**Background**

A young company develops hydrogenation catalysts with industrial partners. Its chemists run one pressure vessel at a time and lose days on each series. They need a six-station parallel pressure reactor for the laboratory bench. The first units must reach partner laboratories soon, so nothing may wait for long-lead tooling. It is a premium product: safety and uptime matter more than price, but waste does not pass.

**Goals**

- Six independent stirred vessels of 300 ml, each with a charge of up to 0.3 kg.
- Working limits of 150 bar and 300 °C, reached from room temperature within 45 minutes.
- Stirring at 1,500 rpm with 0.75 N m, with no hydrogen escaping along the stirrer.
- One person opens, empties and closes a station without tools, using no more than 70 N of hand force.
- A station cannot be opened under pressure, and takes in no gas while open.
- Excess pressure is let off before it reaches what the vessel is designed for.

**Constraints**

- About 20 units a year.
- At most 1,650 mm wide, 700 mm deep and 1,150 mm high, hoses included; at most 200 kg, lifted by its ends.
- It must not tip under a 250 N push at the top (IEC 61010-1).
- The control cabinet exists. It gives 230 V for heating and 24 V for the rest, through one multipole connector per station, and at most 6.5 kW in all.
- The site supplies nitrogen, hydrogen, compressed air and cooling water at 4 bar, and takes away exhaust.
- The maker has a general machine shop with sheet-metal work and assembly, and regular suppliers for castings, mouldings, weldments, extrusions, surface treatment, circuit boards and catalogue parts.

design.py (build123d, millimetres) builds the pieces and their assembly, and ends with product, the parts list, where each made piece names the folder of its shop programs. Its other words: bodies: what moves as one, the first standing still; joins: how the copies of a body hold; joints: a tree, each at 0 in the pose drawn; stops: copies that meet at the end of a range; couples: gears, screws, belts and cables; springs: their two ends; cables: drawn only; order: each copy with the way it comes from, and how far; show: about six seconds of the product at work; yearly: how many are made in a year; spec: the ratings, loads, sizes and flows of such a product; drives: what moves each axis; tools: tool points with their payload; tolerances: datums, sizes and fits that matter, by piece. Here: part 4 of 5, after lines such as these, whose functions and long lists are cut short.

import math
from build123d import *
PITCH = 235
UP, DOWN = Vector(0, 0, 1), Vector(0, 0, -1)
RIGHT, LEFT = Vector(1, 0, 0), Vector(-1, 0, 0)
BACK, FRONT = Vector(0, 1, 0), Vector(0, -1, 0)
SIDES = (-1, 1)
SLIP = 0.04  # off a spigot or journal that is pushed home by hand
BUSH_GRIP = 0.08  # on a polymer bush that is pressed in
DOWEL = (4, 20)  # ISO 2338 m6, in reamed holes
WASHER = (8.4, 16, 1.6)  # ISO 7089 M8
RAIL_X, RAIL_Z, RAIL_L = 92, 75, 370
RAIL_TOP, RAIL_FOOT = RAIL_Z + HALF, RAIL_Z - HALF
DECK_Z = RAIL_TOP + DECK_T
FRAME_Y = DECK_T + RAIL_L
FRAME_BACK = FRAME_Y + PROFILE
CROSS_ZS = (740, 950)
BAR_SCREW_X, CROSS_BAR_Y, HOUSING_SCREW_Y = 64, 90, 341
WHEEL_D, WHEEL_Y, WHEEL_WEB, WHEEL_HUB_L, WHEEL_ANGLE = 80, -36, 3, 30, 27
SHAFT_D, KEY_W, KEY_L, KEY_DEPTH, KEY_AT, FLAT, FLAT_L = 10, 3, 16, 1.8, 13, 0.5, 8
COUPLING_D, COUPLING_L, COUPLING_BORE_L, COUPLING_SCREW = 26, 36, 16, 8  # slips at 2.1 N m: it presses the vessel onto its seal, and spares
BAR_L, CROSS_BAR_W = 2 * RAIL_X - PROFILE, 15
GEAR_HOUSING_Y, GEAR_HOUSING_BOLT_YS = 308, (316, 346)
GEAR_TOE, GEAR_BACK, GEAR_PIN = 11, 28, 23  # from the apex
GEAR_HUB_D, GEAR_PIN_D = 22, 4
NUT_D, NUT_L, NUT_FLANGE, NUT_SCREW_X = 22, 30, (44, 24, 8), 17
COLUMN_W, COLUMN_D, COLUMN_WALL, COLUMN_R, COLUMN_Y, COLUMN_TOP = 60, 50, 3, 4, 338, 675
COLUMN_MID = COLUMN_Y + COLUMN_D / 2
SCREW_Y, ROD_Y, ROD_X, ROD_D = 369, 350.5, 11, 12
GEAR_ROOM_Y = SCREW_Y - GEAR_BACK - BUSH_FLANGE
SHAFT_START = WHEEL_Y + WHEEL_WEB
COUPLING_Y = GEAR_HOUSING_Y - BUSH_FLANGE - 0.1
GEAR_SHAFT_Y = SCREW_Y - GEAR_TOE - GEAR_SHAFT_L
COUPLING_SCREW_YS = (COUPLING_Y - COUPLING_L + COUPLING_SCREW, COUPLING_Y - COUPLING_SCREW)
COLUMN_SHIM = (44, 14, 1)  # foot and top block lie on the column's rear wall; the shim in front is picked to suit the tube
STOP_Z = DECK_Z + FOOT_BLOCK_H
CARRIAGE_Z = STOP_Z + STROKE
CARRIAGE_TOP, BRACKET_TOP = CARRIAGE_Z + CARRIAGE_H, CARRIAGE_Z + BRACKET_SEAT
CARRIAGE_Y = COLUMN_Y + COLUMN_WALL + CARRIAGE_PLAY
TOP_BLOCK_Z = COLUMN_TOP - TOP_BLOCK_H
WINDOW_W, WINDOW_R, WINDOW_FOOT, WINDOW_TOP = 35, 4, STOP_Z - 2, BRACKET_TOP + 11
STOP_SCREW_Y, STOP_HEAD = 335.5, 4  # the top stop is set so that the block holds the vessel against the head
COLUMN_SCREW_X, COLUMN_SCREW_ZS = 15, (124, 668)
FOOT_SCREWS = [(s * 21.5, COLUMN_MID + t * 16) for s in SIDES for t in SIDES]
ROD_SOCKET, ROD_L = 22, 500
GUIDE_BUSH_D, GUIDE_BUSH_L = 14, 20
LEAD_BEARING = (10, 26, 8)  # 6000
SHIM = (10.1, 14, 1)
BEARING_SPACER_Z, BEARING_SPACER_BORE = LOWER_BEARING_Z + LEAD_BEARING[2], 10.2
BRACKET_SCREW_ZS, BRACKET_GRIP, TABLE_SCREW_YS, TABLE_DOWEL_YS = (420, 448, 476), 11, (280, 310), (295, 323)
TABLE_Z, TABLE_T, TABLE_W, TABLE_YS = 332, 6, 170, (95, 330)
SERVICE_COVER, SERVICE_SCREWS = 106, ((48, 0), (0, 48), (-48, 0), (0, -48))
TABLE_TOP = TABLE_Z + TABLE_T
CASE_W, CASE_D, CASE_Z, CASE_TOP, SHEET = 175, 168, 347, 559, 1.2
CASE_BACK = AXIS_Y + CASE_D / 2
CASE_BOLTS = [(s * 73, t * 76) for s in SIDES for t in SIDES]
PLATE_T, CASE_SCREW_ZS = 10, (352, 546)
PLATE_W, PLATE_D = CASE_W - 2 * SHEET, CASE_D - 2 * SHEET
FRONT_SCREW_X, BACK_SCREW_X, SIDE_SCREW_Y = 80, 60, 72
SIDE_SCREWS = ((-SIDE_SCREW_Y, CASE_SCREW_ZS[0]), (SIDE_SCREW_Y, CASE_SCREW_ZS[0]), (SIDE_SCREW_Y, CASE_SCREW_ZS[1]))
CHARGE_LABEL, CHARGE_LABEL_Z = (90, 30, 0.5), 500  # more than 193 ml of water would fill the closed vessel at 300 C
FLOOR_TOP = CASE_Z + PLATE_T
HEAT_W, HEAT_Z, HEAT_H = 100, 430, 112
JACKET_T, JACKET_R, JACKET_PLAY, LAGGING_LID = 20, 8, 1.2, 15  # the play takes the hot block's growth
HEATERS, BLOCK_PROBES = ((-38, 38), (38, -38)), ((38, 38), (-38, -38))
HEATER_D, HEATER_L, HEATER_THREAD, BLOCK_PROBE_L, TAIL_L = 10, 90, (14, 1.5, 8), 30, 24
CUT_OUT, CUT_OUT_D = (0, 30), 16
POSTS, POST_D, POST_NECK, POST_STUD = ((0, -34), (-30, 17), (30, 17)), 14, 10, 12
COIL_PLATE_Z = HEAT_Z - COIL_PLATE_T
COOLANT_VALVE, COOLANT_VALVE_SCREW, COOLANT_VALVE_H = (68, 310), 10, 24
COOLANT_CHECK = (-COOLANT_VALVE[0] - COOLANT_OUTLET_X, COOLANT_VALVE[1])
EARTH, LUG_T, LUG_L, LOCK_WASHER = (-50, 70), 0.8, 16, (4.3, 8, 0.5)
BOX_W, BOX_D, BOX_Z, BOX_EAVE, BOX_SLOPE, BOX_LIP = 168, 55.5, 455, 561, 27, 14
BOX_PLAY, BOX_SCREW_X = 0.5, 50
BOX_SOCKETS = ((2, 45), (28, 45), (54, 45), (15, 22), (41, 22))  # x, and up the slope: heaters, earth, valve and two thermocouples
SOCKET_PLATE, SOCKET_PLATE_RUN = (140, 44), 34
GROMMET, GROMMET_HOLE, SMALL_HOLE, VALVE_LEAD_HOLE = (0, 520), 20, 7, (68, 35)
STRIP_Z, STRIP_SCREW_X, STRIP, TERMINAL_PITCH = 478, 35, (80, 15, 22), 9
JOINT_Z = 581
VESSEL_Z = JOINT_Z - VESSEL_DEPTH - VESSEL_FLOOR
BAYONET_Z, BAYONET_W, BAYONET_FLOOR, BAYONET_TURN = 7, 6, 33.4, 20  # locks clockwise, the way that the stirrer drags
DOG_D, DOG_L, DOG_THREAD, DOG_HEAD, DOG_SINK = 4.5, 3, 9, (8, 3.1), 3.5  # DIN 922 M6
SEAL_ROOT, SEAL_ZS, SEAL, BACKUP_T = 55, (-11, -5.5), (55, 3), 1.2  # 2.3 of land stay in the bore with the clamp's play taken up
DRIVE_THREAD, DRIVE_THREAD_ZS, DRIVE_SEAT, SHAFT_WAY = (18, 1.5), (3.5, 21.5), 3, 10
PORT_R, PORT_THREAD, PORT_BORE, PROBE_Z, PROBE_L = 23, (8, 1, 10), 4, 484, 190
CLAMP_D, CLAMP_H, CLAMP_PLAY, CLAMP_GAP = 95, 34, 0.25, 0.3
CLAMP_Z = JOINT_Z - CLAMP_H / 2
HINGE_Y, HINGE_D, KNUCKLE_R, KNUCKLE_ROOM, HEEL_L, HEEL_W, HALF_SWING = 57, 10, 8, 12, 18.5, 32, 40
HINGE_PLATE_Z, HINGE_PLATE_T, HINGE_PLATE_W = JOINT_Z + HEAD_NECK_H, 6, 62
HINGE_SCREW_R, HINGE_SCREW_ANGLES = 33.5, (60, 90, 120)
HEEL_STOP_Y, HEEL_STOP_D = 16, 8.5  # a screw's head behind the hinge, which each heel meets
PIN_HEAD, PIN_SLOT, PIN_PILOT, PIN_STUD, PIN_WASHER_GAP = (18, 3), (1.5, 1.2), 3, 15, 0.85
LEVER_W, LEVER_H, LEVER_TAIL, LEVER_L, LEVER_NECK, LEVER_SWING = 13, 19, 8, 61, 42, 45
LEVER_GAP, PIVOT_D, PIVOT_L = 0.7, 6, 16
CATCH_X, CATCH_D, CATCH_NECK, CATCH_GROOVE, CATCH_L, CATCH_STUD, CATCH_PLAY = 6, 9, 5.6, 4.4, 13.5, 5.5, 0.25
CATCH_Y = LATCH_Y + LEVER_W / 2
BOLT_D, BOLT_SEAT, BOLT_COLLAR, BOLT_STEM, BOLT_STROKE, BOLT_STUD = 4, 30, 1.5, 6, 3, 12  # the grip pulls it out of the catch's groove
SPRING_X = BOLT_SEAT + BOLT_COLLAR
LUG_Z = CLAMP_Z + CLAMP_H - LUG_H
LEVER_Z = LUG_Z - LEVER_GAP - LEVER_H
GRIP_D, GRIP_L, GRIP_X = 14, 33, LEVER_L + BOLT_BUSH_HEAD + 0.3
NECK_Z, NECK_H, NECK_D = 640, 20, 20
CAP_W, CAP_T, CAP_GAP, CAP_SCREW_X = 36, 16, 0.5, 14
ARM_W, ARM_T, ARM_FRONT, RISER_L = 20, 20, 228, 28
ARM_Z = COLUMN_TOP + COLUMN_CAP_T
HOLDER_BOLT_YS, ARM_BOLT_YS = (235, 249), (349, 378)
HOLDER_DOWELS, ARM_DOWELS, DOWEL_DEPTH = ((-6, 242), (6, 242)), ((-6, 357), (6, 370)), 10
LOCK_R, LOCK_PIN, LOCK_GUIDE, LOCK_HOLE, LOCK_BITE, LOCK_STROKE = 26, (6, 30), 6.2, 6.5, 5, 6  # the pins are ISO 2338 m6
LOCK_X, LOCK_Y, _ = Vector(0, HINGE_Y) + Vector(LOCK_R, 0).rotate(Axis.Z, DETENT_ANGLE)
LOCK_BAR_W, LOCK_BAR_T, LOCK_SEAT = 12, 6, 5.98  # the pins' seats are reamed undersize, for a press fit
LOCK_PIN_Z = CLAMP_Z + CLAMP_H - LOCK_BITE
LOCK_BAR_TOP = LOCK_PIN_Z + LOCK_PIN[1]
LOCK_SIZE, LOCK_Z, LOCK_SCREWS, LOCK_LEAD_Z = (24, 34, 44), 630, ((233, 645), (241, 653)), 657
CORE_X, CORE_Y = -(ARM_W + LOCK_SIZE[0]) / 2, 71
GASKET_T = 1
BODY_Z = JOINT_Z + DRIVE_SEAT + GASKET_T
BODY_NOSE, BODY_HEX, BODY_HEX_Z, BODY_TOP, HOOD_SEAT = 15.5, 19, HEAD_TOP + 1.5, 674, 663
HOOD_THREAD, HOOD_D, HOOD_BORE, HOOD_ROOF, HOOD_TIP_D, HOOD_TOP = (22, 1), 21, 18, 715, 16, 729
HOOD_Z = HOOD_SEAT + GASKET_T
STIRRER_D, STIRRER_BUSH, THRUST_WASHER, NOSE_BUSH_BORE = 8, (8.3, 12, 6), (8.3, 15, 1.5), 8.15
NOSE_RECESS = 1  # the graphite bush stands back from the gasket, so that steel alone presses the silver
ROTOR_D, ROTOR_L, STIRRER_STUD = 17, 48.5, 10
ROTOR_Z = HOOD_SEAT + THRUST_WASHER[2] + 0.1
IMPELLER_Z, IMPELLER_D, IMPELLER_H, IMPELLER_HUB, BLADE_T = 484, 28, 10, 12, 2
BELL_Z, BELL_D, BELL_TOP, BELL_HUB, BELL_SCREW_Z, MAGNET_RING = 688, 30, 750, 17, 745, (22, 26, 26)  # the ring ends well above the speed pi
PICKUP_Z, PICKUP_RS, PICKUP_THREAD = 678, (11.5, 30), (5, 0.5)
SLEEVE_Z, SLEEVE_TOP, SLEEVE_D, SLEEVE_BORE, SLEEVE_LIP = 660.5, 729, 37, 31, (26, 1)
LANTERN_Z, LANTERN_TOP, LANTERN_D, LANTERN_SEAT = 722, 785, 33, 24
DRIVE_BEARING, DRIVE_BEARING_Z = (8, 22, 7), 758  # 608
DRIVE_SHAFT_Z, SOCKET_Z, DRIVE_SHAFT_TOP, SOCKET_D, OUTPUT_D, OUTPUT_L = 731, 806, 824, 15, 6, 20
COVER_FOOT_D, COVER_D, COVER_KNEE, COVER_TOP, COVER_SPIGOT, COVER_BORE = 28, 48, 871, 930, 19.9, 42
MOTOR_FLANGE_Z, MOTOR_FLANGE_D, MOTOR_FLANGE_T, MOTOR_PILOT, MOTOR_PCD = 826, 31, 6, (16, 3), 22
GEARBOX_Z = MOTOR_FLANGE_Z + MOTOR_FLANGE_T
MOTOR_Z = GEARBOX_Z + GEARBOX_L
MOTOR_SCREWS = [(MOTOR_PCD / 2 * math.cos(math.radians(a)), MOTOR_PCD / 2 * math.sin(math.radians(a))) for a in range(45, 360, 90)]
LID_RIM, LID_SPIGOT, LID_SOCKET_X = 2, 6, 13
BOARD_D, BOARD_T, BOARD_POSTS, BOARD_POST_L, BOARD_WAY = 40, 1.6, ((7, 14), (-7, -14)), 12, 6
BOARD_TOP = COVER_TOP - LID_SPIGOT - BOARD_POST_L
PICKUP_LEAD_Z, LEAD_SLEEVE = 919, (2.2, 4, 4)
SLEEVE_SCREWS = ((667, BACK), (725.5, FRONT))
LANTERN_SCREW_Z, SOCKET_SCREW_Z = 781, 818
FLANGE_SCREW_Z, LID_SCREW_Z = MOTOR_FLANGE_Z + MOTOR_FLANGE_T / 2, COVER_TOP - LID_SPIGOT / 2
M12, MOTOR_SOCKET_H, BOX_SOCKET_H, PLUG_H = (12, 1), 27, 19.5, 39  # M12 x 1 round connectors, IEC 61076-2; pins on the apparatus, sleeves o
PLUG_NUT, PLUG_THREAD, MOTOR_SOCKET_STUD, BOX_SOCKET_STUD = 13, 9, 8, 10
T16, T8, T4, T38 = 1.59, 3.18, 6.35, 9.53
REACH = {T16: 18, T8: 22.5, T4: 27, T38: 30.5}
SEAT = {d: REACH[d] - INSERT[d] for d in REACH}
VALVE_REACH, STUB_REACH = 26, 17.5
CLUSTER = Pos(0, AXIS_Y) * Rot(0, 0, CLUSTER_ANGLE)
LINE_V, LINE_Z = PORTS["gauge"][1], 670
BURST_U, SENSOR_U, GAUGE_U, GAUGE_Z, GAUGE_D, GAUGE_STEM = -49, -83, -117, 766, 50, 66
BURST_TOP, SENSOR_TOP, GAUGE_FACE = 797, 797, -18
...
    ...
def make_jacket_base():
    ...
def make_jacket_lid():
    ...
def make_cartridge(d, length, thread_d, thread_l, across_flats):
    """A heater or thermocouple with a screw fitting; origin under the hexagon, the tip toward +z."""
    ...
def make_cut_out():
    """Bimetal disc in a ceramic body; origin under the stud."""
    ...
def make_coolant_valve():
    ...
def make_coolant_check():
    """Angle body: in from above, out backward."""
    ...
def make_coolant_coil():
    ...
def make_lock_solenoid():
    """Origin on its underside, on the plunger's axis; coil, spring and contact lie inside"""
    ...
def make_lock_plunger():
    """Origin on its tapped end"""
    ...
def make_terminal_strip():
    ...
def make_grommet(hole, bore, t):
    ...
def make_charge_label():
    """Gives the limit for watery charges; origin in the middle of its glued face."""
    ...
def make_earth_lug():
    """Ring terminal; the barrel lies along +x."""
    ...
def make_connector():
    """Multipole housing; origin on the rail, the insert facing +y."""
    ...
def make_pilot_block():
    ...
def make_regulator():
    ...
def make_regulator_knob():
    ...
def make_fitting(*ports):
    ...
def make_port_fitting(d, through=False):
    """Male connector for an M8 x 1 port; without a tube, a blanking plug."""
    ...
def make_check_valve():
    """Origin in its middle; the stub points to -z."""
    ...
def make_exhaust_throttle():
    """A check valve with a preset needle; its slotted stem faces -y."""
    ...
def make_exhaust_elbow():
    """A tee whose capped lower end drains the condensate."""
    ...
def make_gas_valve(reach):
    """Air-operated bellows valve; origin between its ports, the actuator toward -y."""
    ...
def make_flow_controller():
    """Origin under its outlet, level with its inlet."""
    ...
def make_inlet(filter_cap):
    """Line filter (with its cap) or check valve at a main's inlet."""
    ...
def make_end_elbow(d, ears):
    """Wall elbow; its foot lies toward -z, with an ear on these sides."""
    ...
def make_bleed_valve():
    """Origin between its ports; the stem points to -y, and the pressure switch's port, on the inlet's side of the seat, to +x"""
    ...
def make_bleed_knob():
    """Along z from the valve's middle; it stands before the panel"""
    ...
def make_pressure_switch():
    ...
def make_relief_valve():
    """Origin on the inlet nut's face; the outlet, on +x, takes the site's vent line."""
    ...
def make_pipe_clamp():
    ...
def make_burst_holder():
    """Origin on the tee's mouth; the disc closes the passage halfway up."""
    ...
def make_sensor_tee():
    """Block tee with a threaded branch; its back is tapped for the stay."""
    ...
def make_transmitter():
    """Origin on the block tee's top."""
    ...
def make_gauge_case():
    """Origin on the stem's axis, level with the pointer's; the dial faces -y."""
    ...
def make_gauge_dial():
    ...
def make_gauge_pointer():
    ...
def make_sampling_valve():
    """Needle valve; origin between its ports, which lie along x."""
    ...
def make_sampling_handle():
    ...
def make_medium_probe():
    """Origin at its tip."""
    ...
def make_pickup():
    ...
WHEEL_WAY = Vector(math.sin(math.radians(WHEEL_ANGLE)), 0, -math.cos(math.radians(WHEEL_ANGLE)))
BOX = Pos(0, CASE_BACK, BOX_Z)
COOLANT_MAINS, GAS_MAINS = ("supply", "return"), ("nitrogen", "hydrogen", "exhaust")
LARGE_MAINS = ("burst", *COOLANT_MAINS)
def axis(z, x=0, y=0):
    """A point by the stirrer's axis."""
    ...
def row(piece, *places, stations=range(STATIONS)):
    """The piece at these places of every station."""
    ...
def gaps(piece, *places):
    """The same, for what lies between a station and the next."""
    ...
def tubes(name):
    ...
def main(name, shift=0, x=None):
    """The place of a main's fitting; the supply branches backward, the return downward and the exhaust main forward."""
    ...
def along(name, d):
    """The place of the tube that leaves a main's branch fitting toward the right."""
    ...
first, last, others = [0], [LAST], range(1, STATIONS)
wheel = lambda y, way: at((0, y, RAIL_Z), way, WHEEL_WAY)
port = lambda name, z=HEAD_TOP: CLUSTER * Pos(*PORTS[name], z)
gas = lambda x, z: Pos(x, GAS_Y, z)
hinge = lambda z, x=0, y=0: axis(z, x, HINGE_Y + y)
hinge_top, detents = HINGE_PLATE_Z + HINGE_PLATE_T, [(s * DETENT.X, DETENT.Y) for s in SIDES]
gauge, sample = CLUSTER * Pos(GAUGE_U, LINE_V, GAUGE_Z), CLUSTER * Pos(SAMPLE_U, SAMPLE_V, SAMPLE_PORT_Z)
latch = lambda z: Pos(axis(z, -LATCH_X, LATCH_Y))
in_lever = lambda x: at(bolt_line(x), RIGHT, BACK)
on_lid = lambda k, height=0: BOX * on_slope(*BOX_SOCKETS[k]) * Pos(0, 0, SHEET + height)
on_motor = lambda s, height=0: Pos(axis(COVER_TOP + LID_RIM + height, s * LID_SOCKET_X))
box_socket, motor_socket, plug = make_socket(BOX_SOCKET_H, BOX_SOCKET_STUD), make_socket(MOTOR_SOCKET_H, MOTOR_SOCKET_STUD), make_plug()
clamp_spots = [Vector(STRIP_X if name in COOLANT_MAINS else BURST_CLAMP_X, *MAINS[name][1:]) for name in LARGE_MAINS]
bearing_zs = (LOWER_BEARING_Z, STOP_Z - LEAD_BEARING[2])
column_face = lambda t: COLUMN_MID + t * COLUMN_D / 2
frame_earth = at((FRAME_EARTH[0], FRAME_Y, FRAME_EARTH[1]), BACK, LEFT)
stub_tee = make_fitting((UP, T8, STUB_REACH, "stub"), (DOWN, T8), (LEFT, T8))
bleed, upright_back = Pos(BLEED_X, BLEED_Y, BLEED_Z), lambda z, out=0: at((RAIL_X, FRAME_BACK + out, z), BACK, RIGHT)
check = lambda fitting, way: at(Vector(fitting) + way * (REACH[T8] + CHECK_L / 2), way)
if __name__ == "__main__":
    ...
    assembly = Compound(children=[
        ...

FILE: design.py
        *row(make_flanged_bush(), wheel(GEAR_ROOM_Y, BACK), wheel(GEAR_HOUSING_Y, FRONT), wheel(CROSS_BAR_Y - CROSS_BAR_W / 2, FRONT), at((0, SCREW_Y, TOP_BLOCK_Z), DOWN)),  # Flanged bush
        *row(make_wheel_shaft(), wheel(SHAFT_START, BACK)),  # Wheel shaft
        *row(make_key(), wheel(SHAFT_START + KEY_AT, BACK) * Pos(SHAFT_D / 2 - KEY_DEPTH)),  # Wheel key
        *row(make_handwheel(), wheel(WHEEL_Y, FRONT)),  # Handwheel
        *row(make_button_screw(4, 10), wheel(WHEEL_Y, FRONT)),  # Wheel screw
        *row(make_gear_shaft(), wheel(GEAR_SHAFT_Y, BACK)),  # Gear shaft
        *row(make_slip_coupling(), wheel(COUPLING_Y, FRONT)),  # Slip coupling
        *row(make_set_screw(5, 8), *(at(Vector(0, y, RAIL_Z) + WHEEL_WAY * (SHAFT_D / 2 - FLAT + 8), WHEEL_WAY) for y in COUPLING_SCREW_YS)),  # Coupling screw
        *row(make_mitre_gear(), wheel(SCREW_Y, FRONT), at((0, SCREW_Y, RAIL_Z), UP, FRONT)),  # Mitre gear
        *row(make_ring(2.4, GEAR_PIN_D + 0.05, GEAR_HUB_D), *(at(Vector(0, SCREW_Y, RAIL_Z) + hub * GEAR_PIN - way * GEAR_HUB_D / 2, way) for hub, way in ((FRONT, WHEEL_WAY), (UP, FRONT)))),  # Gear pin
        *row(make_ring(*SHIM), Pos(0, SCREW_Y, RAIL_Z + GEAR_BACK)),  # Gear shim
        *row(make_foot_block(), Pos(0, COLUMN_MID, DECK_Z)),  # Foot block
        *row(make_cap_screw(5, 45), *(at((x, y, RAIL_FOOT), DOWN) for x, y in FOOT_SCREWS)),  # Foot block screw
        *row(make_ring(15.7, *LEAD_BEARING[1:]), *(Pos(0, SCREW_Y, z) for z in bearing_zs)),  # Screw bearing outer
        *row(make_ring(LEAD_BEARING[0], 15.1, LEAD_BEARING[2]), *(Pos(0, SCREW_Y, z) for z in bearing_zs)),  # Screw bearing inner
        *row(make_bearing_spacer(), Pos(0, SCREW_Y, BEARING_SPACER_Z)),  # Bearing spacer
        *row(make_lead_screw(), Pos(0, SCREW_Y, RAIL_Z)),  # Lead screw
        *row(make_lead_nut(), Pos(0, SCREW_Y, CARRIAGE_TOP)),  # Lead nut
        *row(make_cap_screw(4, 16), *(Pos(s * NUT_SCREW_X, SCREW_Y, CARRIAGE_TOP + NUT_FLANGE[2]) for s in SIDES)),  # Nut screw
        *row(make_ring(0, ROD_D, ROD_L), *(Pos(s * ROD_X, ROD_Y, STOP_Z - ROD_SOCKET) for s in SIDES)),  # Guide rod
        *row(make_carriage(), Pos(0, COLUMN_MID, CARRIAGE_Z)),  # Carriage
        *row(make_ring(ROD_D + 0.06, GUIDE_BUSH_D + BUSH_GRIP, GUIDE_BUSH_L), *(Pos(s * ROD_X, ROD_Y, z) for z in (CARRIAGE_Z, CARRIAGE_TOP - GUIDE_BUSH_L) for s in SIDES)),  # Guide bush
        *row(make_column(), Pos(0, COLUMN_MID, DECK_Z)),  # Column
        *row(make_top_block(), Pos(0, COLUMN_MID, TOP_BLOCK_Z)),  # Top block
        *row(make_column_shim(), *(at((0, COLUMN_Y + COLUMN_WALL + COLUMN_SHIM[2], z), FRONT, RIGHT) for z in COLUMN_SCREW_ZS)),  # Column shim
        *row(make_button_screw(5, 12), *(at((s * COLUMN_SCREW_X, column_face(t), z), BACK * t) for z in COLUMN_SCREW_ZS for t in SIDES for s in SIDES)),  # Column screw
        *row(make_lift_bracket(), Pos(0, CARRIAGE_Y, TABLE_TOP)),  # Lift bracket
        *row(make_cap_screw(5, 20), *(at((0, CARRIAGE_Y - BRACKET_GRIP, z), FRONT) for z in BRACKET_SCREW_ZS)),  # Bracket screw
        *row(make_nut(6), Pos(0, STOP_SCREW_Y, BRACKET_TOP)),  # Stop nut
        *row(make_stop_screw(), Pos(0, STOP_SCREW_Y, WINDOW_TOP - STOP_HEAD)),  # Stop screw

        *row(make_lift_table(), Pos(axis(TABLE_Z))),  # Lift table
        *row(make_cap_screw(6, 16), *(at((0, y, TABLE_Z), DOWN) for y in TABLE_SCREW_YS)),  # Table screw
        *row(make_dowel(*DOWEL), *(Pos(0, y, TABLE_Z) for y in TABLE_DOWEL_YS)),  # Table dowel
        *row(make_table_spacer(), *(Pos(axis(TABLE_TOP, x, y)) for x, y in CASE_BOLTS)),  # Table spacer
        *row(make_ring(*WASHER), *(at(axis(TABLE_Z, x, y), DOWN) for x, y in CASE_BOLTS)),  # Housing washer
        *row(make_cap_screw(8, 30), *(at(axis(TABLE_Z - WASHER[2], x, y), DOWN) for x, y in CASE_BOLTS)),  # Housing bolt
        *row(make_floor_plate(), Pos(axis(CASE_Z))),  # Floor plate
        *row(make_ring(*LOCK_WASHER), Pos(axis(FLOOR_TOP, *EARTH)), frame_earth),  # Earth lock washer
        *row(make_earth_lug(), *(place * Pos(0, 0, LOCK_WASHER[2]) for place in (Pos(axis(FLOOR_TOP, *EARTH)), frame_earth))),  # Earth lug
        *row(make_button_screw(4, 6), *(place * Pos(0, 0, LOCK_WASHER[2] + LUG_T) for place in (Pos(axis(FLOOR_TOP, *EARTH)), frame_earth))),  # Earth screw
        *row(make_block_post(), *(Pos(axis(FLOOR_TOP, x, y)) for x, y in POSTS)),  # Block post
        *row(make_cap_screw(5, 20), *(at(axis(CASE_Z, x, y), DOWN) for x, y in POSTS)),  # Post screw
        *row(make_service_cover(), Pos(axis(CASE_Z - SHEET))),  # Service cover
        *row(make_button_screw(3, 6), *(at(axis(CASE_Z - SHEET, x, y), DOWN) for x, y in SERVICE_SCREWS)),  # Service screw
        *row(make_heating_block(), Pos(axis(HEAT_Z))),  # Heating block
        *row(make_cartridge(HEATER_D - 0.04, HEATER_L, HEATER_THREAD[0], HEATER_THREAD[2], 17), *(Pos(axis(HEAT_Z, x, y)) for x, y in HEATERS)),  # Cartridge heater
        *row(make_cartridge(3, BLOCK_PROBE_L, 6, 6, 10), *(Pos(axis(HEAT_Z, x, y)) for x, y in BLOCK_PROBES)),  # Block thermocouple
        *row(make_cut_out(), Pos(axis(HEAT_Z, *CUT_OUT))),  # Thermal cut-out
        *row(make_bayonet_screw(), *(at(axis(VESSEL_Z + BAYONET_Z, s * (HEAT_W / 2 - DOG_SINK)), RIGHT * s) for s in SIDES)),  # Bayonet screw
        *tubes("Cooling coil"),  # Cooling coil
        *row(make_coil_plate(), Pos(axis(COIL_PLATE_Z))),  # Coil plate
        *row(make_jacket_base(), Pos(axis(COIL_PLATE_Z - JACKET_T))),  # Insulating base
        *row(make_jacket(), Pos(axis(COIL_PLATE_Z))),  # Insulating jacket
        *row(make_jacket_lid(), Pos(axis(HEAT_Z + HEAT_H))),  # Insulating lid
        *row(make_top_frame(), Pos(axis(CASE_SCREW_ZS[1] - PLATE_T / 2))),  # Top frame
        *row(make_housing_front(), at(axis(CASE_Z, 0, -PLATE_D / 2), FRONT, RIGHT)),  # Housing front
        *row(make_charge_label(), at(axis(CHARGE_LABEL_Z, 0, -CASE_D / 2), FRONT, RIGHT)),  # Charge label
        *row(make_housing_back(), at((0, CASE_BACK, CASE_Z), FRONT, RIGHT)),  # Housing back
        *row(make_housing_hood(), Pos(axis(CASE_Z))),  # Housing hood
        *row(make_housing_side(), Pos(axis(CASE_Z))),  # Housing side
        *row(make_flanged_screw(3, 6), *(at(axis(z, s * FRONT_SCREW_X, -CASE_D / 2), FRONT) for z in CASE_SCREW_ZS for s in SIDES)),  # Front screw
        *row(make_button_screw(3, 6), *(at(axis(z, s * CASE_W / 2, y), RIGHT * s) for s in SIDES for y, z in SIDE_SCREWS)),  # Side screw
        *row(make_button_screw(3, 8), *(at((s * BACK_SCREW_X, CASE_BACK + out, z), BACK) for z, out in zip(CASE_SCREW_ZS, (0, SHEET)) for s in SIDES)),  # Back screw
        *row(make_socket_tray(), BOX),  # Socket tray
        *row(make_box_cover(), BOX),  # Box cover
        *row(make_clinch_nut(), *(at((s * STRIP_SCREW_X, CASE_BACK - SHEET, STRIP_Z), FRONT) for s in SIDES), *(BOX * at((s * BOX_SCREW_X, BOX_D - 2 * SHEET, BOX_LIP - 5), FRONT) for s in SIDES)),  # Clinch nut
        *row(make_button_screw(3, 5), *(BOX * at((s * BOX_SCREW_X, BOX_D, BOX_LIP - 5), BACK) for s in SIDES)),  # Cover screw
        *row(make_grommet(GROMMET_HOLE, GROMMET_HOLE - 4, SHEET), at((GROMMET[0], CASE_BACK, GROMMET[1]), BACK)),  # Grommet
        *row(make_grommet(SMALL_HOLE, 4, SHEET), BOX * Pos(*VALVE_LEAD_HOLE)),  # Tray grommet
        *row(make_terminal_strip(), Pos(0, CASE_BACK + SHEET, STRIP_Z)),  # Terminal strip
        *row(make_cap_screw(3, 20), *(at((s * STRIP_SCREW_X, CASE_BACK + SHEET + STRIP[1], STRIP_Z), BACK) for s in SIDES)),  # Terminal screw
        *row(make_socket_plate(), BOX * on_slope(0, SOCKET_PLATE_RUN)),  # Socket plate
        *row(box_socket, on_lid(0)),  # Heater socket
        *row(box_socket, on_lid(1)),  # Earth socket
        *row(box_socket, on_lid(2)),  # Valve socket
        *row(box_socket, on_lid(3), on_lid(4)),  # Box socket
        *row(make_nut(M12[0]), *(BOX * on_slope(*spot) * Pos(0, 0, -SHEET - M12[0] / 2) for spot in BOX_SOCKETS)),  # Socket nut
        *row(plug, on_lid(0, BOX_SOCKET_H)),  # Heater plug
        *row(plug, on_lid(1, BOX_SOCKET_H)),  # Earth plug
        *row(plug, on_lid(2, BOX_SOCKET_H)),  # Valve plug
        *row(plug, on_lid(3, BOX_SOCKET_H), on_lid(4, BOX_SOCKET_H)),  # Box plug
        *row(make_coolant_valve(), Pos(*COOLANT_VALVE, TABLE_TOP)),  # Coolant valve
        *row(make_coolant_coil(), Pos(*COOLANT_VALVE, TABLE_TOP + COOLANT_VALVE_H)),  # Coolant valve coil
        *row(make_coolant_check(), Pos(*COOLANT_CHECK, TABLE_TOP)),  # Coolant check valve
        *row(make_button_screw(5, 12), *(at((x, y + s * COOLANT_VALVE_SCREW, TABLE_Z), DOWN) for x, y in (COOLANT_VALVE, COOLANT_CHECK) for s in SIDES)),  # Coolant valve screw
        *tubes("Return riser"),  # Return riser
        *row(make_fitting((LEFT, T38), (DOWN, T4)), Pos(RETURN_ELBOW)),  # Return elbow

        *row(make_vessel(), Pos(axis(JOINT_Z)) * Rot(0, 0, -BAYONET_TURN / 2)),  # Vessel
        *row(make_reactor_head(), CLUSTER * Pos(0, 0, JOINT_Z)),  # Reactor head
        *row(make_o_ring(), Pos(axis(JOINT_Z + (sum(SEAL_ZS) - BACKUP_T) / 2))),  # Head seal
        *row(make_backup_ring(), Pos(axis(JOINT_Z + SEAL_ZS[1] - BACKUP_T))),  # Back-up ring
        *row(make_hinge_plate(), Pos(axis(HINGE_PLATE_Z))),  # Hinge plate
        *row(make_cap_screw(3, 12), *(Pos(axis(hinge_top, x, y)) for x, y in polar(HINGE_SCREW_R, HINGE_SCREW_ANGLES))),  # Hinge screw
        *row(make_cap_screw(5, 8), at(hinge(HINGE_PLATE_Z, 0, HEEL_STOP_Y), DOWN)),  # Heel stop
        *row(make_ball_plunger(), *(Pos(hinge(CLAMP_Z + CLAMP_H, x, y)) for x, y in detents)),  # Ball plunger
        *row(make_nut(6), *(Pos(hinge(hinge_top, x, y)) for x, y in detents)),  # Plunger nut
        *row(make_left_clamp(), Pos(axis(CLAMP_Z))),  # Left clamp
        *row(make_right_clamp(), Pos(axis(CLAMP_Z))),  # Right clamp
        *row(make_ring(HINGE_D + 0.1, 2 * KNUCKLE_R, HINGE_PLATE_Z - CLAMP_Z - CLAMP_H), Pos(hinge(CLAMP_Z + CLAMP_H))),  # Hinge shim
        *row(make_ring(10.5, 20, 0.5), Pos(hinge(CLAMP_Z - PIN_WASHER_GAP))),  # Hinge washer
        *row(make_clamp_pin(), Pos(hinge(CLAMP_Z))),  # Clamp pin
        *row(make_nut(8, 6.8), Pos(hinge(hinge_top))),  # Hinge nut
        *row(make_catch_stud(), at(axis(LEVER_Z + LEVER_H / 2, CATCH_X, CATCH_Y), FRONT, RIGHT)),  # Catch stud
        *row(make_latch_lever(), latch(LEVER_Z)),  # Latch lever
        *row(make_ring(6.4, 12, 0.5), latch(LUG_Z - LEVER_GAP)),  # Latch washer
        *row(make_pivot_screw(), latch(LUG_Z)),  # Latch pivot
        *row(make_latch_bolt(), in_lever(BOLT_SEAT)),  # Latch bolt
        *row(make_latch_spring(), in_lever(SPRING_X)),  # Latch spring
        *row(make_latch_bush(), in_lever(LEVER_L)),  # Latch bush
        *row(make_grip(), in_lever(GRIP_X)),  # Latch grip
        *row(make_lock_bar(), Pos(axis(LOCK_BAR_TOP - LOCK_BAR_T))),  # Lock bar
        *row(make_dowel(*LOCK_PIN), *(Pos(axis(LOCK_PIN_Z, s * LOCK_X, LOCK_Y)) for s in SIDES)),  # Lock pin
        *row(make_lock_solenoid(), Pos(axis(LOCK_Z, CORE_X, CORE_Y))),  # Lock solenoid
        *row(make_lock_plunger(), Pos(axis(LOCK_BAR_TOP, CORE_X, CORE_Y))),  # Lock plunger
        *row(make_cap_screw(4, 30), *(at((CORE_X - LOCK_SIZE[0] / 2, y, z), LEFT) for y, z in LOCK_SCREWS)),  # Lock screw
        *row(make_cap_screw(4, 12), at(axis(LOCK_BAR_TOP - LOCK_BAR_T, CORE_X, CORE_Y), DOWN)),  # Lock bar screw
        *row(make_column_cap(), Pos(0, ARM_FRONT, COLUMN_TOP)),  # Column cap
        *row(make_head_arm(), Pos(0, ARM_FRONT, ARM_Z)),  # Head arm
        *row(make_dowel(*DOWEL), *(Pos(x, y, COLUMN_TOP - DOWEL_DEPTH) for x, y in HOLDER_DOWELS + ARM_DOWELS)),  # Arm dowel
        *row(make_cap_screw(6, 35), *(Pos(0, y, ARM_Z + ARM_T) for y in HOLDER_BOLT_YS + ARM_BOLT_YS)),  # Arm bolt
        *row(make_neck_holder(), Pos(axis(NECK_Z))),  # Neck holder
        *row(make_neck_cap(), CLUSTER * Pos(0, 0, NECK_Z)),  # Neck cap
        *row(make_valve_strap(), CLUSTER * Pos(0, 0, NECK_Z + NECK_H / 2)),  # Valve strap
        *row(make_cap_screw(4, 25), *(CLUSTER * at((s * CAP_SCREW_X, -CAP_T - STRAP_T, NECK_Z + NECK_H / 2), FRONT) for s in SIDES)),  # Neck screw

        *row(make_ring(SHAFT_WAY, 16, GASKET_T), Pos(axis(JOINT_Z + DRIVE_SEAT))),  # Head gasket
        *row(make_drive_body(), CLUSTER * Pos(0, 0, BODY_Z)),  # Drive body
        *row(make_ring(NOSE_BUSH_BORE, STIRRER_BUSH[1] + BUSH_GRIP, STIRRER_BUSH[2]), Pos(axis(BODY_Z + NOSE_RECESS))),  # Nose bush
        *row(make_stirrer_bush(), *(Pos(axis(z)) for z in (HOOD_SEAT - STIRRER_BUSH[2], HOOD_ROOF))),  # Stirrer bush
        *row(make_thrust_washer(), *(Pos(axis(z)) for z in (HOOD_SEAT, ROTOR_Z + ROTOR_L))),  # Thrust washer
        *row(make_stirrer_shaft(), Pos(axis(IMPELLER_Z))),  # Stirrer shaft
        *row(make_impeller(), Pos(axis(IMPELLER_Z))),  # Impeller
        *row(make_inner_rotor(), Pos(axis(ROTOR_Z))),  # Inner magnet rotor
        *row(make_ring(HOOD_BORE, 20.8, GASKET_T), Pos(axis(HOOD_SEAT))),  # Hood gasket
        *row(make_pressure_hood(), Pos(axis(HOOD_Z))),  # Pressure hood
        *row(make_magnet_bell(), Pos(axis(BELL_Z))),  # Magnet bell
        *row(make_ring(*MAGNET_RING), Pos(axis(BELL_Z))),  # Outer magnet ring
        *row(make_set_screw(4, 5), at(axis(BELL_SCREW_Z, 0, FLAT - DRIVE_BEARING[0] / 2 - 5), FRONT), at(axis(SOCKET_SCREW_Z, 0, FLAT - OUTPUT_D / 2 - 5), FRONT)),  # Drive screw
        *row(make_drive_sleeve(), Pos(axis(SLEEVE_Z))),  # Drive sleeve
        *row(make_pickup(), at(axis(PICKUP_Z), BACK)),  # Speed pickup
        *row(make_lantern(), Pos(axis(LANTERN_Z))),  # Lantern
        *row(make_ring(13.1, *DRIVE_BEARING[1:]), Pos(axis(DRIVE_BEARING_Z))),  # Drive bearing outer
        *row(make_ring(DRIVE_BEARING[0], 12.5, DRIVE_BEARING[2]), Pos(axis(DRIVE_BEARING_Z))),  # Drive bearing inner
        *row(make_drive_shaft(), Pos(axis(DRIVE_SHAFT_Z))),  # Drive shaft
        *row(make_motor_cover(), Pos(axis(LANTERN_TOP))),  # Motor cover
        *row(make_ring(*LEAD_SLEEVE), at(axis(PICKUP_LEAD_Z, 0, COVER_BORE / 2 - 0.5), BACK)),  # Lead sleeve
        *row(make_motor_flange(), Pos(axis(MOTOR_FLANGE_Z))),  # Motor flange
        *row(make_countersunk_screw(3, 10), *(at(axis(MOTOR_FLANGE_Z, x, y), DOWN) for x, y in MOTOR_SCREWS)),  # Motor screw

        *row(make_gearbox_housing(), Pos(axis(GEARBOX_Z))),  # Gearbox housing
        *row(make_gearbox_output(), Pos(axis(GEARBOX_Z))),  # Gearbox output
        *row(make_motor_stator(), Pos(axis(MOTOR_Z))),  # Motor stator
        *row(make_motor_rotor(), Pos(axis(MOTOR_Z))),  # Motor rotor
        *row(make_set_screw(3, 3), *(at(axis(z) + way * ((d - SLIP) / 2 + 3), way) for z, way, d in (*((z, way, SLEEVE_BORE) for z, way in SLEEVE_SCREWS), (LANTERN_SCREW_Z, FRONT, LANTERN_SEAT), (FLANGE_SCREW_Z, BACK, MOTOR_FLANGE_D), (LID_SCREW_Z, BACK, COVER_BORE)))),  # Stack screw
        *row(make_motor_lid(), Pos(axis(COVER_TOP))),  # Motor lid
        *row(make_hex_spacer(3, BOARD_POST_L), *(at(axis(COVER_TOP - LID_SPIGOT, x, y), DOWN) for x, y in BOARD_POSTS)),  # Board spacer
        *row(make_speed_board(), Pos(axis(BOARD_TOP - BOARD_T))),  # Speed board
        *row(make_button_screw(3, 6), *(at(axis(BOARD_TOP - BOARD_T, x, y), DOWN) for x, y in BOARD_POSTS)),  # Board screw
        *row(motor_socket, on_motor(-1)),  # Motor socket
        *row(motor_socket, on_motor(1)),  # Signal socket
        *row(plug, on_motor(-1, MOTOR_SOCKET_H)),  # Motor plug
        *row(plug, on_motor(1, MOTOR_SOCKET_H)),  # Signal plug
        *row(plug, Pos(uv(SENSOR_U, LINE_V, SENSOR_TOP))),  # Top plug

        *row(make_port_fitting(T4), port("gauge")),  # Gauge port
        *row(make_port_fitting(T8, True), port("probe"), port("dip")),  # Bored port
        *row(make_port_fitting(T16), port("gas")),  # Gas port
        *row(make_port_fitting(None), port("fill")),  # Fill plug
        *row(make_medium_probe(), port("probe", PROBE_Z)),  # Medium thermocouple
        *tubes("Dip tube"),  # Dip tube
        *row(make_sampling_valve(), sample),  # Sampling valve
        *row(make_sampling_handle(), sample),  # Sampling handle
        *tubes("Sample spout"),  # Sample spout
        *row(make_cap_screw(4, 30), *(sample * at((s * SAMPLE_SCREW_U, -SAMPLE_BODY[1] / 2 - STRAP_T, SAMPLE_SCREW_Z - SAMPLE_PORT_Z), FRONT) for s in SIDES)),  # Strap screw
        *tubes("Gauge feed"),  # Gauge feed
        *row(make_fitting((RIGHT, T4), (UP, T4), (LEFT, T4, BURST_U - SENSOR_U - REACH[T4], "stub")), CLUSTER * Pos(BURST_U, LINE_V, LINE_Z)),  # Burst tee
        *row(make_sensor_tee(), CLUSTER * Pos(SENSOR_U, LINE_V, LINE_Z)),  # Sensor tee
        *row(make_burst_holder(), CLUSTER * Pos(BURST_U, LINE_V, LINE_Z + REACH[T4])),  # Rupture disc holder
        *row(make_transmitter(), CLUSTER * Pos(SENSOR_U, LINE_V, LINE_Z + TEE_ZS[1])),  # Pressure transmitter
        *tubes("Gauge tube"),  # Gauge tube
        *row(make_gauge_case(), gauge),  # Gauge case
        *row(make_gauge_dial(), gauge * at((0, GAUGE_FACE + 5, 0), FRONT, RIGHT)),  # Gauge dial
        *row(make_gauge_pointer(), gauge * at((0, GAUGE_FACE + 4, 0), FRONT, RIGHT) * Rot(0, 0, 225)),  # Gauge pointer
        *row(make_ring(0, GAUGE_D - 8, 1), gauge * at((0, GAUGE_FACE + 1, 0), FRONT)),  # Gauge window
        *row(make_gauge_stay(), CLUSTER * Pos(0, 0, STAY_Z)),  # Gauge stay
        *row(make_button_screw(4, 10), *(CLUSTER * at((u, STAY_V + STAY_T, z), BACK) for u, z in STAY_SCREWS)),  # Stay screw
        *tubes("Burst tube"),  # Burst tube
        *tubes("Gas capillary"),  # Gas capillary

        *row(make_valve_panel(), at((PANEL_X, FRAME_Y, PANEL_ZS[0]), FRONT, RIGHT)),  # Valve panel
        *row(make_slot_nut(6), *(at((x, FRAME_Y, z), FRONT, UP) for x, z in PANEL_SCREWS), *(at((s * CONNECTOR_SCREW_X, FRAME_BACK, CROSS_ZS[0]), BACK, UP) for s in SIDES)),  # Rail slot nut
        *row(make_button_screw(6, 12), *(at((x, PANEL_Y, z), FRONT) for x, z in PANEL_SCREWS)),  # Panel screw
        *row(make_grommet(SMALL_HOLE, 4, PANEL_T), *(at((x, PANEL_Y, z), BACK) for x, z in (*HOSE_HOLES.values(), METER_LEAD))),  # Panel grommet
        *row(make_gas_valve(LONG_ACTUATOR), gas(*VALVES["nitrogen"]), gas(*VALVES["exhaust"])),  # Long gas valve
        *row(make_gas_valve(SHORT_ACTUATOR), gas(*VALVES["bypass"]), gas(*VALVES["dosing"])),  # Short gas valve
        *row(make_flow_controller(), gas(METER_PORT_X, METER_PORT_Z)),  # Flow controller
        *row(make_button_screw(4, 10), *(at((x, FRAME_Y, z), BACK) for x, z in (*VALVE_SCREWS, *METER_SCREWS))),  # Valve screw
        *row(make_fitting((UP, T8, STUB_REACH, "stub"), (DOWN, T8), (LEFT, T8), (BACK, T8)), gas(CHAIN_X, CHAIN_ZS[0])),  # Chain cross
        *row(stub_tee, gas(CHAIN_X, CHAIN_ZS[1]), gas(VALVES["bypass"][0], BRANCH_Z) * Rot(180, 0, 0)),  # Chain tee
        *row(make_fitting((UP, T8, STUB_REACH, "stub"), (RIGHT, T8), (DOWN, T16)), gas(CHAIN_X, CHAIN_ZS[2])),  # Outlet tee
        *row(make_check_valve(), *(check((CHAIN_X, GAS_Y, z), LEFT) for z in CHAIN_ZS[:2])),  # Check valve
        *row(make_exhaust_throttle(), gas(EXHAUST_X, MAINS["exhaust"][2] + REACH[T8] + CHECK_L / 2)),  # Exhaust throttle
        *row(make_check_valve(), check(MAINS["nitrogen"], UP)),  # Nitrogen check valve
        *row(make_exhaust_elbow(), gas(EXHAUST_X, MAINS["exhaust"][2])),  # Exhaust elbow
        *tubes("Nitrogen feed"),  # Nitrogen feed
        *tubes("Exhaust arch"),  # Exhaust arch
        *tubes("Exhaust capillary"),  # Exhaust capillary
        *tubes("Bypass tube"),  # Bypass tube
        *tubes("Meter inlet"),  # Meter inlet
        *tubes("Meter outlet"),  # Meter outlet
        *tubes("Hydrogen link"),  # Hydrogen link
        *tubes("Hydrogen loop"),  # Hydrogen loop
        *tubes("Nitrogen loop"),  # Nitrogen loop
        *row(make_bleed_valve(), bleed),  # Bleed valve
        *row(make_bleed_knob(), bleed * at((0, 0, 0), FRONT)),  # Bleed knob
        *row(make_button_screw(4, 10), *(at((x, PANEL_Y, z), FRONT) for x, z in BLEED_SCREWS)),  # Bleed screw
        *row(make_pressure_switch(), bleed * at((BLEED_W / 2, 0, 0), RIGHT, UP)),  # Pressure switch
        *tubes("Bleed inlet"),  # Bleed inlet
        *tubes("Bleed outlet"),  # Bleed outlet
        *row(make_pilot_block(), Pos(PILOT[0], FRAME_Y, PILOT[1])),  # Pilot valve block
        *row(make_cap_screw(4, 30), *(at((PILOT[0] + s * PILOT_SCREW_X, FRAME_Y + PILOT_SIZE[1], PILOT[1]), BACK) for s in SIDES)),  # Pilot screw
        *row(make_connector(), Pos(0, FRAME_BACK, CROSS_ZS[0])),  # Station connector
        *row(make_button_screw(6, 12), *(at((s * CONNECTOR_SCREW_X, FRAME_BACK + 4, CROSS_ZS[0]), BACK) for s in SIDES)),  # Connector screw

        *row(make_fitting((RIGHT, T4), (UP, T8)), main("nitrogen"), main("hydrogen"), stations=first),  # Gas main elbow
        *row(make_fitting((RIGHT, T4), (UP, T16), (FRONT, T8)), main("exhaust"), stations=first),  # Exhaust main elbow
        *row(make_fitting((RIGHT, T4), (LEFT, T4), (UP, T8)), main("nitrogen"), main("hydrogen"), stations=others),  # Gas main tee
        *row(make_fitting((RIGHT, T4), (LEFT, T4), (UP, T16), (FRONT, T8)), main("exhaust"), stations=others),  # Exhaust main tee
        *gaps(make_pipe("Gas main"), *(along(name, T4) for name in GAS_MAINS)),  # Gas main
        *row(make_main_support(), at((SUPPORT_X - SUPPORT_T / 2, FRAME_Y, MAINS["exhaust"][2]), RIGHT, BACK)),  # Main support
        *row(make_button_screw(4, 12), *(at((SUPPORT_X, PANEL_Y, z), FRONT) for z in SUPPORT_SCREW_ZS)),  # Support screw
        *row(make_pipe("Hydrogen tail"), along("hydrogen", T4), stations=last),  # Hydrogen tail
        *row(make_fitting((RIGHT, T4), (UP, T4), (LEFT, T4, RELIEF_XS[0] - MAINS["nitrogen"][0] - REACH[T4], "stub")), main("nitrogen", x=RELIEF_XS[0]), stations=last),  # Relief stub tee
        *row(make_fitting((RIGHT, T4), (LEFT, T4), (UP, T4)), main("hydrogen", x=RELIEF_XS[1]), stations=last),  # Relief tee
        *row(make_pipe("Nitrogen riser"), main("nitrogen", x=RELIEF_XS[0]) * Pos(0, 0, SEAT[T4]), stations=last),  # Nitrogen riser
        *row(make_pipe("Hydrogen riser"), main("hydrogen", x=RELIEF_XS[1]) * Pos(0, 0, SEAT[T4]), stations=last),  # Hydrogen riser
        *row(make_relief_valve(), *(Pos(x, MAINS[name][1], RELIEF_Z) * Rot(0, 0, angle) for name, x, angle in zip(GAS_MAINS, RELIEF_XS, RELIEF_OUTLETS)), stations=last),  # Relief valve
        *row(make_inlet(True), Pos(INLETS[0]), stations=last),  # Inlet filter
        *row(make_inlet(False), Pos(INLETS[1]), stations=last),  # Inlet check valve
        *row(make_fitting((RIGHT, T38), (UP, T4)), *map(main, LARGE_MAINS), stations=first),  # Large elbow
        *row(make_fitting((RIGHT, T38), (LEFT, T38), (UP, T4)), *map(main, LARGE_MAINS), stations=others),  # Large tee
        *gaps(make_pipe("Large main"), *(along(name, T38) for name in LARGE_MAINS)),  # Large main
        *row(make_pipe("Large tail"), *(along(name, T38) for name in LARGE_MAINS), stations=last),  # Large tail
        *row(make_end_elbow(T38, SIDES), *(at((RAIL_X, *MAINS[name][1:]), BACK, LEFT) for name in LARGE_MAINS), stations=last),  # End elbow
        *row(make_pipe("Exhaust tail"), along("exhaust", T4), stations=last),  # Exhaust tail
        *row(make_end_elbow(T4, [-1]), at((RAIL_X, *MAINS["exhaust"][1:]), BACK, LEFT), stations=last),  # Exhaust end elbow
        *row(make_hex_spacer(6, EXHAUST_POST_L, WALL_POST, 8), upright_back(EXHAUST_POST_Z), stations=last),  # Exhaust post
        *row(make_slot_nut(6), *map(upright_back, (*ELBOW_SCREW_ZS, EXHAUST_POST_Z, INLET_POST_Z)), stations=last),  # Elbow slot nut
        *row(make_hex_spacer(6, ELBOW_POST_L, WALL_POST, 8), *map(upright_back, ELBOW_SCREW_ZS[4:]), stations=last),  # Elbow post
        *row(make_button_screw(6, 16), *(upright_back(z, ELBOW_EAR) for z in ELBOW_SCREW_ZS[:4]), upright_back(ELBOW_SCREW_ZS[4], ELBOW_POST_L + ELBOW_EAR), upright_back(EXHAUST_POST_Z, EXHAUST_POST_L + ELBOW_EAR), stations=last),  # Elbow screw
        *row(make_hex_spacer(6, INLET_POST_L, WALL_POST, 8), upright_back(INLET_POST_Z), stations=last),  # Inlet post
        *row(make_hex_spacer(4, FILTER_POST_L), *(at(p, BACK) for p in INLET_SCREWS[:2]), stations=last),  # Filter post
        *row(make_inlet_plate(), at((RAIL_X, INLET_PLATE_Y + INLET_PLATE_T, ELBOW_SCREW_ZS[-1]), FRONT, RIGHT), stations=last),  # Inlet plate
        *row(make_button_screw(6, 25), upright_back(ELBOW_SCREW_ZS[-1], INLET_POST_L + INLET_PLATE_T), stations=last),  # Lower inlet screw
        *row(make_button_screw(6, 16), upright_back(INLET_POST_Z, INLET_POST_L + INLET_PLATE_T), stations=last),  # Upper inlet screw
        *row(make_button_screw(4, 12), *(at((p.X, INLET_PLATE_Y + INLET_PLATE_T, p.Z), BACK) for p in INLET_SCREWS), stations=last),  # Inlet screw
        *gaps(make_pipe_clamp(), *map(Pos, clamp_spots)),  # Pipe clamp
        *gaps(make_cap_screw(4, 30), *(at(p + Vector(0, PIPE_CLAMP[1] / 2, s * PIPE_CLAMP_SCREW), BACK) for p in clamp_spots for s in SIDES)),  # Pipe clamp screw
        *gaps(make_hex_spacer(4, CLAMP_POST_L), *(at((BURST_CLAMP_X, FRAME_Y, MAINS["burst"][2] + s * PIPE_CLAMP_SCREW), BACK) for s in SIDES)),  # Clamp post
        *gaps(make_clamp_strip(), at((STRIP_X, FRAME_BACK + CLAMP_STRIP[1], CROSS_ZS[0]), FRONT, RIGHT)),  # Clamp strip
        *gaps(make_slot_nut(6), at((STRIP_X, FRAME_BACK, CROSS_ZS[0]), BACK, UP)),  # Strip slot nut
        *gaps(make_button_screw(6, 12), at((STRIP_X, FRAME_BACK + CLAMP_STRIP[1], CROSS_ZS[0]), BACK)),  # Strip screw
        *row(make_rating_plate(), at((RATING_X - PITCH, FRAME_BACK, RATING_Z), FRONT, RIGHT), stations=last),  # Rating plate
        *row(make_button_screw(3, 5), *(at((STRIP_X - PITCH + s * RATING_SCREW, FRAME_BACK - RATING_PLATE[1], MAINS["return"][2]), FRONT) for s in SIDES), stations=last),  # Plate screw
        *row(make_regulator(), Pos(RAIL_X, FRAME_BACK, REGULATOR_Z), stations=last),  # Air regulator
        *row(make_regulator_knob(), Pos(RAIL_X + 6, FRAME_BACK + REGULATOR[1] / 2, REGULATOR_Z + REGULATOR[2] / 2), stations=last),  # Regulator knob
        *row(make_slot_nut(6), at((RAIL_X, FRAME_BACK, REGULATOR_Z), BACK, RIGHT), stations=last),  # Regulator slot nut
        *row(make_cap_screw(6, 45), at((RAIL_X, FRAME_BACK + REGULATOR[1], REGULATOR_Z), BACK), stations=last),  # Regulator screw
    ])


# ---------------------------------------------------------------- product

S304, S316, ALU, EXTRUDED = "stainless steel 304", "stainless steel 316", "aluminium 6061-T6", "aluminium 6063-T6"
BRIGHT, BLACK = "stainless steel", "#1c1c1c plastic"
MADE = [  # material, finish, pieces
    (EXTRUDED, "aluminium", ["Base rail", "Base beam", "Upright", "Cross rail"]),
    (EXTRUDED, "#66655a anodised", ["Column"]),
    (ALU, "aluminium", ["Rail spacer", "Gear housing", "Cross bar", "Top block", "Carriage", "Lift bracket", "Floor plate", "Top frame", "Heating block", "Lantern", "Motor flange", "Motor lid", "Table spacer", "Valve panel",
                        "Coil plate", "Service cover", "Socket plate", "Column cap"]),
    (ALU, "black anodised", ["Foot block", "Drive sleeve", "Motor cover"]),
    ("aluminium 5052-H32", "aluminium", ["Apron", "Deck", "Link strip"]),
    (S304, BRIGHT, ["Gusset", "Lock bar", "Gauge stay", "Inlet plate", "Wheel shaft", "Gear shaft", "Column shim", "Lift table", "Housing hood", "Housing side", "Housing front", "Housing back", "Block post", "Socket tray", "Box cover", "Latch lever",
                    "Neck holder", "Neck cap", "Valve strap", "Drive shaft", "Clamp strip", "Rating plate", "Bearing spacer", "Hinge plate", "Latch bush", "Latch spring"]),
    (S316, BRIGHT, ["Vessel", "Reactor head", "Drive body", "Pressure hood", "Stirrer shaft", "Impeller", *TUBES, *PIPES]),
    ("stainless steel 420", BRIGHT, ["Left clamp", "Right clamp", "Clamp pin", "Catch stud", "Latch bolt", "Head arm"]),  # from bar that is sold quenched and tempered
    ("free-cutting steel 11SMnPb30", "nickel", ["Magnet bell"]),
    ("PTFE", "#303030 plastic", ["Stirrer bush", "Thrust washer"]),  # the grade is carbon-filled
    ("acetal (POM)", "#d8d8d2 plastic", ["Main support"]),
    ("FR4", "green", ["Speed board"]),
]
# Set screws, motor screws and wheel screw go in with medium threadlocker; latch pivot, catch stud, latch bush, grip, heel stop and lock bar screw with a heat-resisting one.
STANDARD = {
    "ISO4762 M6x30": ["Rail screw", "Spacer screw"], "ISO4762 M8x16": ["Apron screw"], "ISO4762 M8x35": ["Upright screw", "Cross rail screw"],
    "ISO4762 M5x45": ["Foot block screw"], "ISO4762 M4x16": ["Nut screw"], "ISO4762 M5x20": ["Bracket screw", "Post screw"], "ISO4762 M6x16": ["Table screw"],
    "ISO4762 M8x30": ["Housing bolt"], "ISO4762 M6x35": ["Arm bolt"], "ISO4762 M3x20": ["Terminal screw"], "ISO4762 M4x25": ["Neck screw"], "ISO4762 M4x12": ["Lock bar screw"],
    "ISO4762 M8x40": ["Beam bolt"], "ISO4762 M8x20": ["Ledge screw"], "ISO4762 M6x10": ["Gusset screw"], "ISO7089 M8": ["Beam washer", "Housing washer"],
    "ISO4762 M4x30": ["Pilot screw", "Pipe clamp screw", "Strap screw", "Lock screw"], "ISO4762 M6x45": ["Regulator screw"], "ISO4762 M3x12": ["Hinge screw"], "ISO4762 M5x8": ["Heel stop"],
    "ISO7380 M4x10": ["Deck screw", "Wheel screw", "Valve screw", "Stay screw", "Bleed screw"], "ISO7380 M3x4": ["Link screw"], "ISO7380 M3x5": ["Cover screw", "Plate screw"], "ISO7380 M6x16": ["Elbow screw", "Upper inlet screw"],
    "ISO7380 M5x12": ["Column screw", "Coolant valve screw"], "ISO7380 M4x6": ["Earth screw"], "ISO7380 M6x12": ["Connector screw", "Panel screw", "Strip screw"], "ISO7380 M4x12": ["Support screw", "Inlet screw"],
    "ISO7380 M6x25": ["Lower inlet screw"], "ISO7380 M3x6": ["Side screw", "Board screw", "Service screw"], "ISO7380 M3x8": ["Back screw"], "ISO10642 M3x10": ["Motor screw"],
    "ISO4026 M5x8": ["Coupling screw"], "ISO4026 M4x5": ["Drive screw"], "ISO4026 M3x3": ["Stack screw"],
    "ISO4035 M8": ["Foot lock nut"], "ISO4035 M12x1": ["Socket nut"], "DIN137 M6": ["Latch washer"], "ISO4017 M6x16": ["Stop screw"], "ISO4035 M6": ["Stop nut", "Plunger nut"],
    "ISO4032 M8": ["Hinge nut"], "DIN137 M10": ["Hinge washer"], "ISO2338 4x20": ["Table dowel", "Arm dowel"], "ISO2338 6x30": ["Lock pin"],
    "BEARING 6000": ["Screw bearing outer", "Screw bearing inner"], "BEARING 608": ["Drive bearing outer", "Drive bearing inner"],
}


def bought(name, grams, *threads, material=S316, finish=BRIGHT):
    return {"bought": name, "material": material, "finish": finish} | ({"grams": grams} if grams else {}) | ({"threads": list(threads)} if threads else {})


def on_axis(male, size, start, end):
    return thread(male, size, (0, 0, start), (0, 0, end))


def tapped(d, way, spots, depth):
    return [thread(False, coarse(d), spot, Vector(spot) + way * depth) for spot in spots]


def slot_nut(d):
    return bought(f"T-slot nut, slot 8, M{d}", 8, on_axis(False, coarse(d), -0.5, -8), material="mild steel S235", finish="zinc steel")


def flanged_screw(d, length):
    return bought(f"flanged button screw ISO 7380-2 M{d}x{length}, A2", None, on_axis(True, coarse(d), 0, -length), material=S304)


def hex_spacer(d, length, grams, stud=6, **looks):
    return bought(f"hex spacer M{d} x {length:g}, male and female", grams, on_axis(True, coarse(d), 0, -stud), on_axis(False, coarse(d), length, length - 2 * d), **looks)


def inlet_threads():
    return tapped(4, FRONT, [screw - INLETS[0] for screw in INLET_SCREWS[:2]], 7.5)


def shell_thread(male, high):
    return on_axis(male, M12, high - PLUG_NUT, high - PLUG_NUT + PLUG_THREAD)


def m12_pair(socket, plug, coding, high=BOX_SOCKET_H, stud=BOX_SOCKET_STUD):
    return {socket: bought(f"M12 panel connector with pins, {coding}", 16, on_axis(True, M12, 0, -stud), shell_thread(True, high), material="brass C360", finish="nickel"), plug: m12_plug(coding)}


def m12_plug(coding):
    return bought(f"M12 female plug, moulded on its lead, {coding}", 14, shell_thread(False, 0), **PLASTIC)


def port_fitting(name):
    return bought(f"{name}, M8x1 with sealing edge", 14, on_axis(True, PORT_THREAD, 0, 2 - PORT_THREAD[2]))


def gas_valve(name, grams):
    return bought(f"{name} bellows valve 1/8 in, 200 bar, air to open", grams, *tapped(4, FRONT, [(x, PANEL_Y - GAS_Y, z) for x, z in VALVE_FOOT], 7.5))


GEAR_MOTOR = "brushless gear motor 24 V 140 W, 0.17 N m at 7500 rpm, Hall sensors, 5:1 planetary gearbox"
LEAD_SET, FOOT, NEEDLE_VALVE = "left-hand lead screw Tr16x4 with flanged bronze nut, ends machined", "levelling foot 40, M8", "needle valve 1/8 in, 200 bar, T handle"
GAUGE, SOLENOID, AIR_UNIT = "pressure gauge 50, 0 to 250 bar", "solenoid valve 2/2, 24 V 6 W, 1/4 in compression ends, M5 brass inserts", "filter regulator G1/8, 0 to 8 bar"
LOCK = "locking solenoid 24 V 5 W, stroke 6, sprung out and drawn in with 3 N to spare, contact shut in the last 1.5 mm, sealed, coil class H"
BLEED_VALVE = "angle stop-check needle valve 1/8 in, 200 bar, with knob and M10x1 gauge port"
PLASTIC = dict(material="PA6-GF30", finish=BLACK)
BOUGHT = {
    "Foot pad": bought(FOOT, 14, **PLASTIC), "Foot stem": bought(FOOT, 24, on_axis(True, coarse(8), RAIL_FOOT + 2, 10)),
    "Foot slot nut": slot_nut(8), "Deck slot nut": slot_nut(8), "Gusset slot nut": slot_nut(6), "Rail slot nut": slot_nut(6), "Strip slot nut": slot_nut(6), "Regulator slot nut": slot_nut(6),
    "Beam slot nut": slot_nut(8), "Ledge slot nut": slot_nut(8), "Elbow slot nut": slot_nut(6), "Deck bolt": flanged_screw(8, 10), "Front screw": flanged_screw(3, 6),
    "End cap": bought("end cap for profile 30 x 30", 3, material="PA6", finish="#c8c8c8 plastic"),
    "Flanged bush": bought("flanged polymer bush 10 x 12 x 10", 1, material="acetal (POM)", finish="#55554e plastic"),
    "Guide bush": bought("polymer sleeve bush 12 x 14 x 20", 1, material="acetal (POM)", finish="#d9c95a plastic"),
    "Wheel key": bought("parallel key DIN 6885 A 3 x 3 x 16", 1),
    "Handwheel": bought("disc handwheel 80 with handle and steel hub, bore 10 H7, keyed", 105, **PLASTIC),
    "Slip coupling": bought("friction slip coupling 26 x 36, bores 10, set to 2.1 N m", 95, *tapped(5, LEFT, [(COUPLING_D / 2, 0, z) for z in (COUPLING_SCREW, COUPLING_L - COUPLING_SCREW)], 8), material="steel C45", finish="zinc steel"),
    "Mitre gear": bought("mitre gear module 1.5, 20 teeth, bore 10, cross hole 4, teeth hardened", 45, material="steel C45", finish="steel"),
    "Gear pin": bought("slotted spring pin ISO 8752 4 x 22", 1, material="spring steel", finish="blackened steel"),
    "Gear shim": bought("precision shim ring 10 x 14 x 1", None), "Hinge shim": bought("shim ring DIN 988 10 x 16 x 0.5", None),
    "Lead screw": bought(LEAD_SET, 620, material="steel C45", finish="steel"), "Lead nut": bought(LEAD_SET, 95, material="phosphor bronze", finish="bronze"),
    "Guide rod": bought("hardened and ground shaft 12 h6 x 500", 444, material="hardened shaft steel", finish="chrome"),
    "Cartridge heater": bought("cartridge heater 10 x 90, 230 V 400 W, M14x1.5 fitting", 55, on_axis(True, HEATER_THREAD, 0, HEATER_THREAD[2])),
    "Block thermocouple": bought("type K thermocouple 3 mm with M6 fitting", 8, on_axis(True, coarse(6), 0, 6)),
    "Thermal cut-out": bought("ceramic thermal cut-out 350 C, 250 V 10 A, manual reset, M6 stud", 16, on_axis(True, coarse(6), 0, 6), material="ceramic", finish="#f0eee6 paint"),
    "Clinch nut": bought("CLINCH M3", None, material="stainless steel 420"),  # the hardened kind, which is sold for stainless sheet
    "Bayonet screw": bought("slotted pan screw with dog point DIN 922 M6, A4", 3, on_axis(True, coarse(6), 0, -DOG_THREAD)),
    "Insulating base": bought("microporous insulation board, 20 mm, 1000 C", 90, material="ceramic", finish="#e8e4da paint"),
    "Insulating jacket": bought("moulded microporous insulation sleeve, 20 mm, 1000 C", 310, material="ceramic", finish="#e8e4da paint"),
    "Insulating lid": bought("microporous insulation board, 15 mm, 1000 C", 65, material="ceramic", finish="#e8e4da paint"),
    "Grommet": bought("silicone grommet 20 / 16", 1, material="silicone", finish="black rubber"),
    "Tray grommet": bought("silicone grommet 7 / 4 for 1.2 mm", None, material="silicone", finish="black rubber"), "Panel grommet": bought("silicone grommet 7 / 4 for 4 mm", None, material="silicone", finish="#9a9a9a rubber"),
    "Lead sleeve": bought("nylon cable bush 4 / 2.2", None, material="PA6", finish=BLACK),
    "Earth lug": bought("ring terminal M4, 1.5 mm2", None, material="copper", finish="tin"), "Earth lock washer": bought("toothed lock washer DIN 6798 A 4.3", None),
    "Terminal strip": bought("ceramic terminal strip, 7 ways, 450 V 16 A", 60, material="ceramic", finish="#f0eee6 paint"),
    "Charge label": bought("engraved aluminium label 90 x 30 x 0.5, self-adhesive to 150 C, reading 'Watery charges 170 ml at most'", 4, material=ALU, finish="#f0c419 paint"),
    **m12_pair("Heater socket", "Heater plug", "S-coded with leading earth, 630 V 12 A"), **m12_pair("Earth socket", "Earth plug", "K-coded, 630 V 12 A"),
    **m12_pair("Valve socket", "Valve plug", "T-coded, 63 V 12 A"), **m12_pair("Box socket", "Box plug", "B-coded, with type K contacts"),
    **m12_pair("Motor socket", "Motor plug", "L-coded, 63 V 16 A", MOTOR_SOCKET_H, MOTOR_SOCKET_STUD), **m12_pair("Signal socket", "Signal plug", "A-coded, 8 poles, 30 V 2 A", MOTOR_SOCKET_H, MOTOR_SOCKET_STUD),
    "Top plug": m12_plug("A-coded, 4 poles"),
    "Coolant check valve": bought("angle check valve 1/4 to 3/8 in, 10 bar, for water and steam", 110, *tapped(5, UP, [(0, s * COOLANT_VALVE_SCREW, 0) for s in SIDES], 8)),
    "Coolant valve": bought(SOLENOID, 90, *tapped(5, UP, [(0, s * COOLANT_VALVE_SCREW, 0) for s in SIDES], 8), material="PBT-GF30", finish="#1a1a70 plastic"), "Coolant valve coil": bought(SOLENOID, 80, **PLASTIC),
    "Head seal": {"bought": "ORING 55x3", "material": "rubber FFKM"},  # 90 Shore A, a compound for 325 C
    "Back-up ring": bought("scarf-cut polyimide back-up ring 55 x 60 x 1.2", 1, material="polyimide", finish="#7a5a20 plastic") | {"flexible": True},
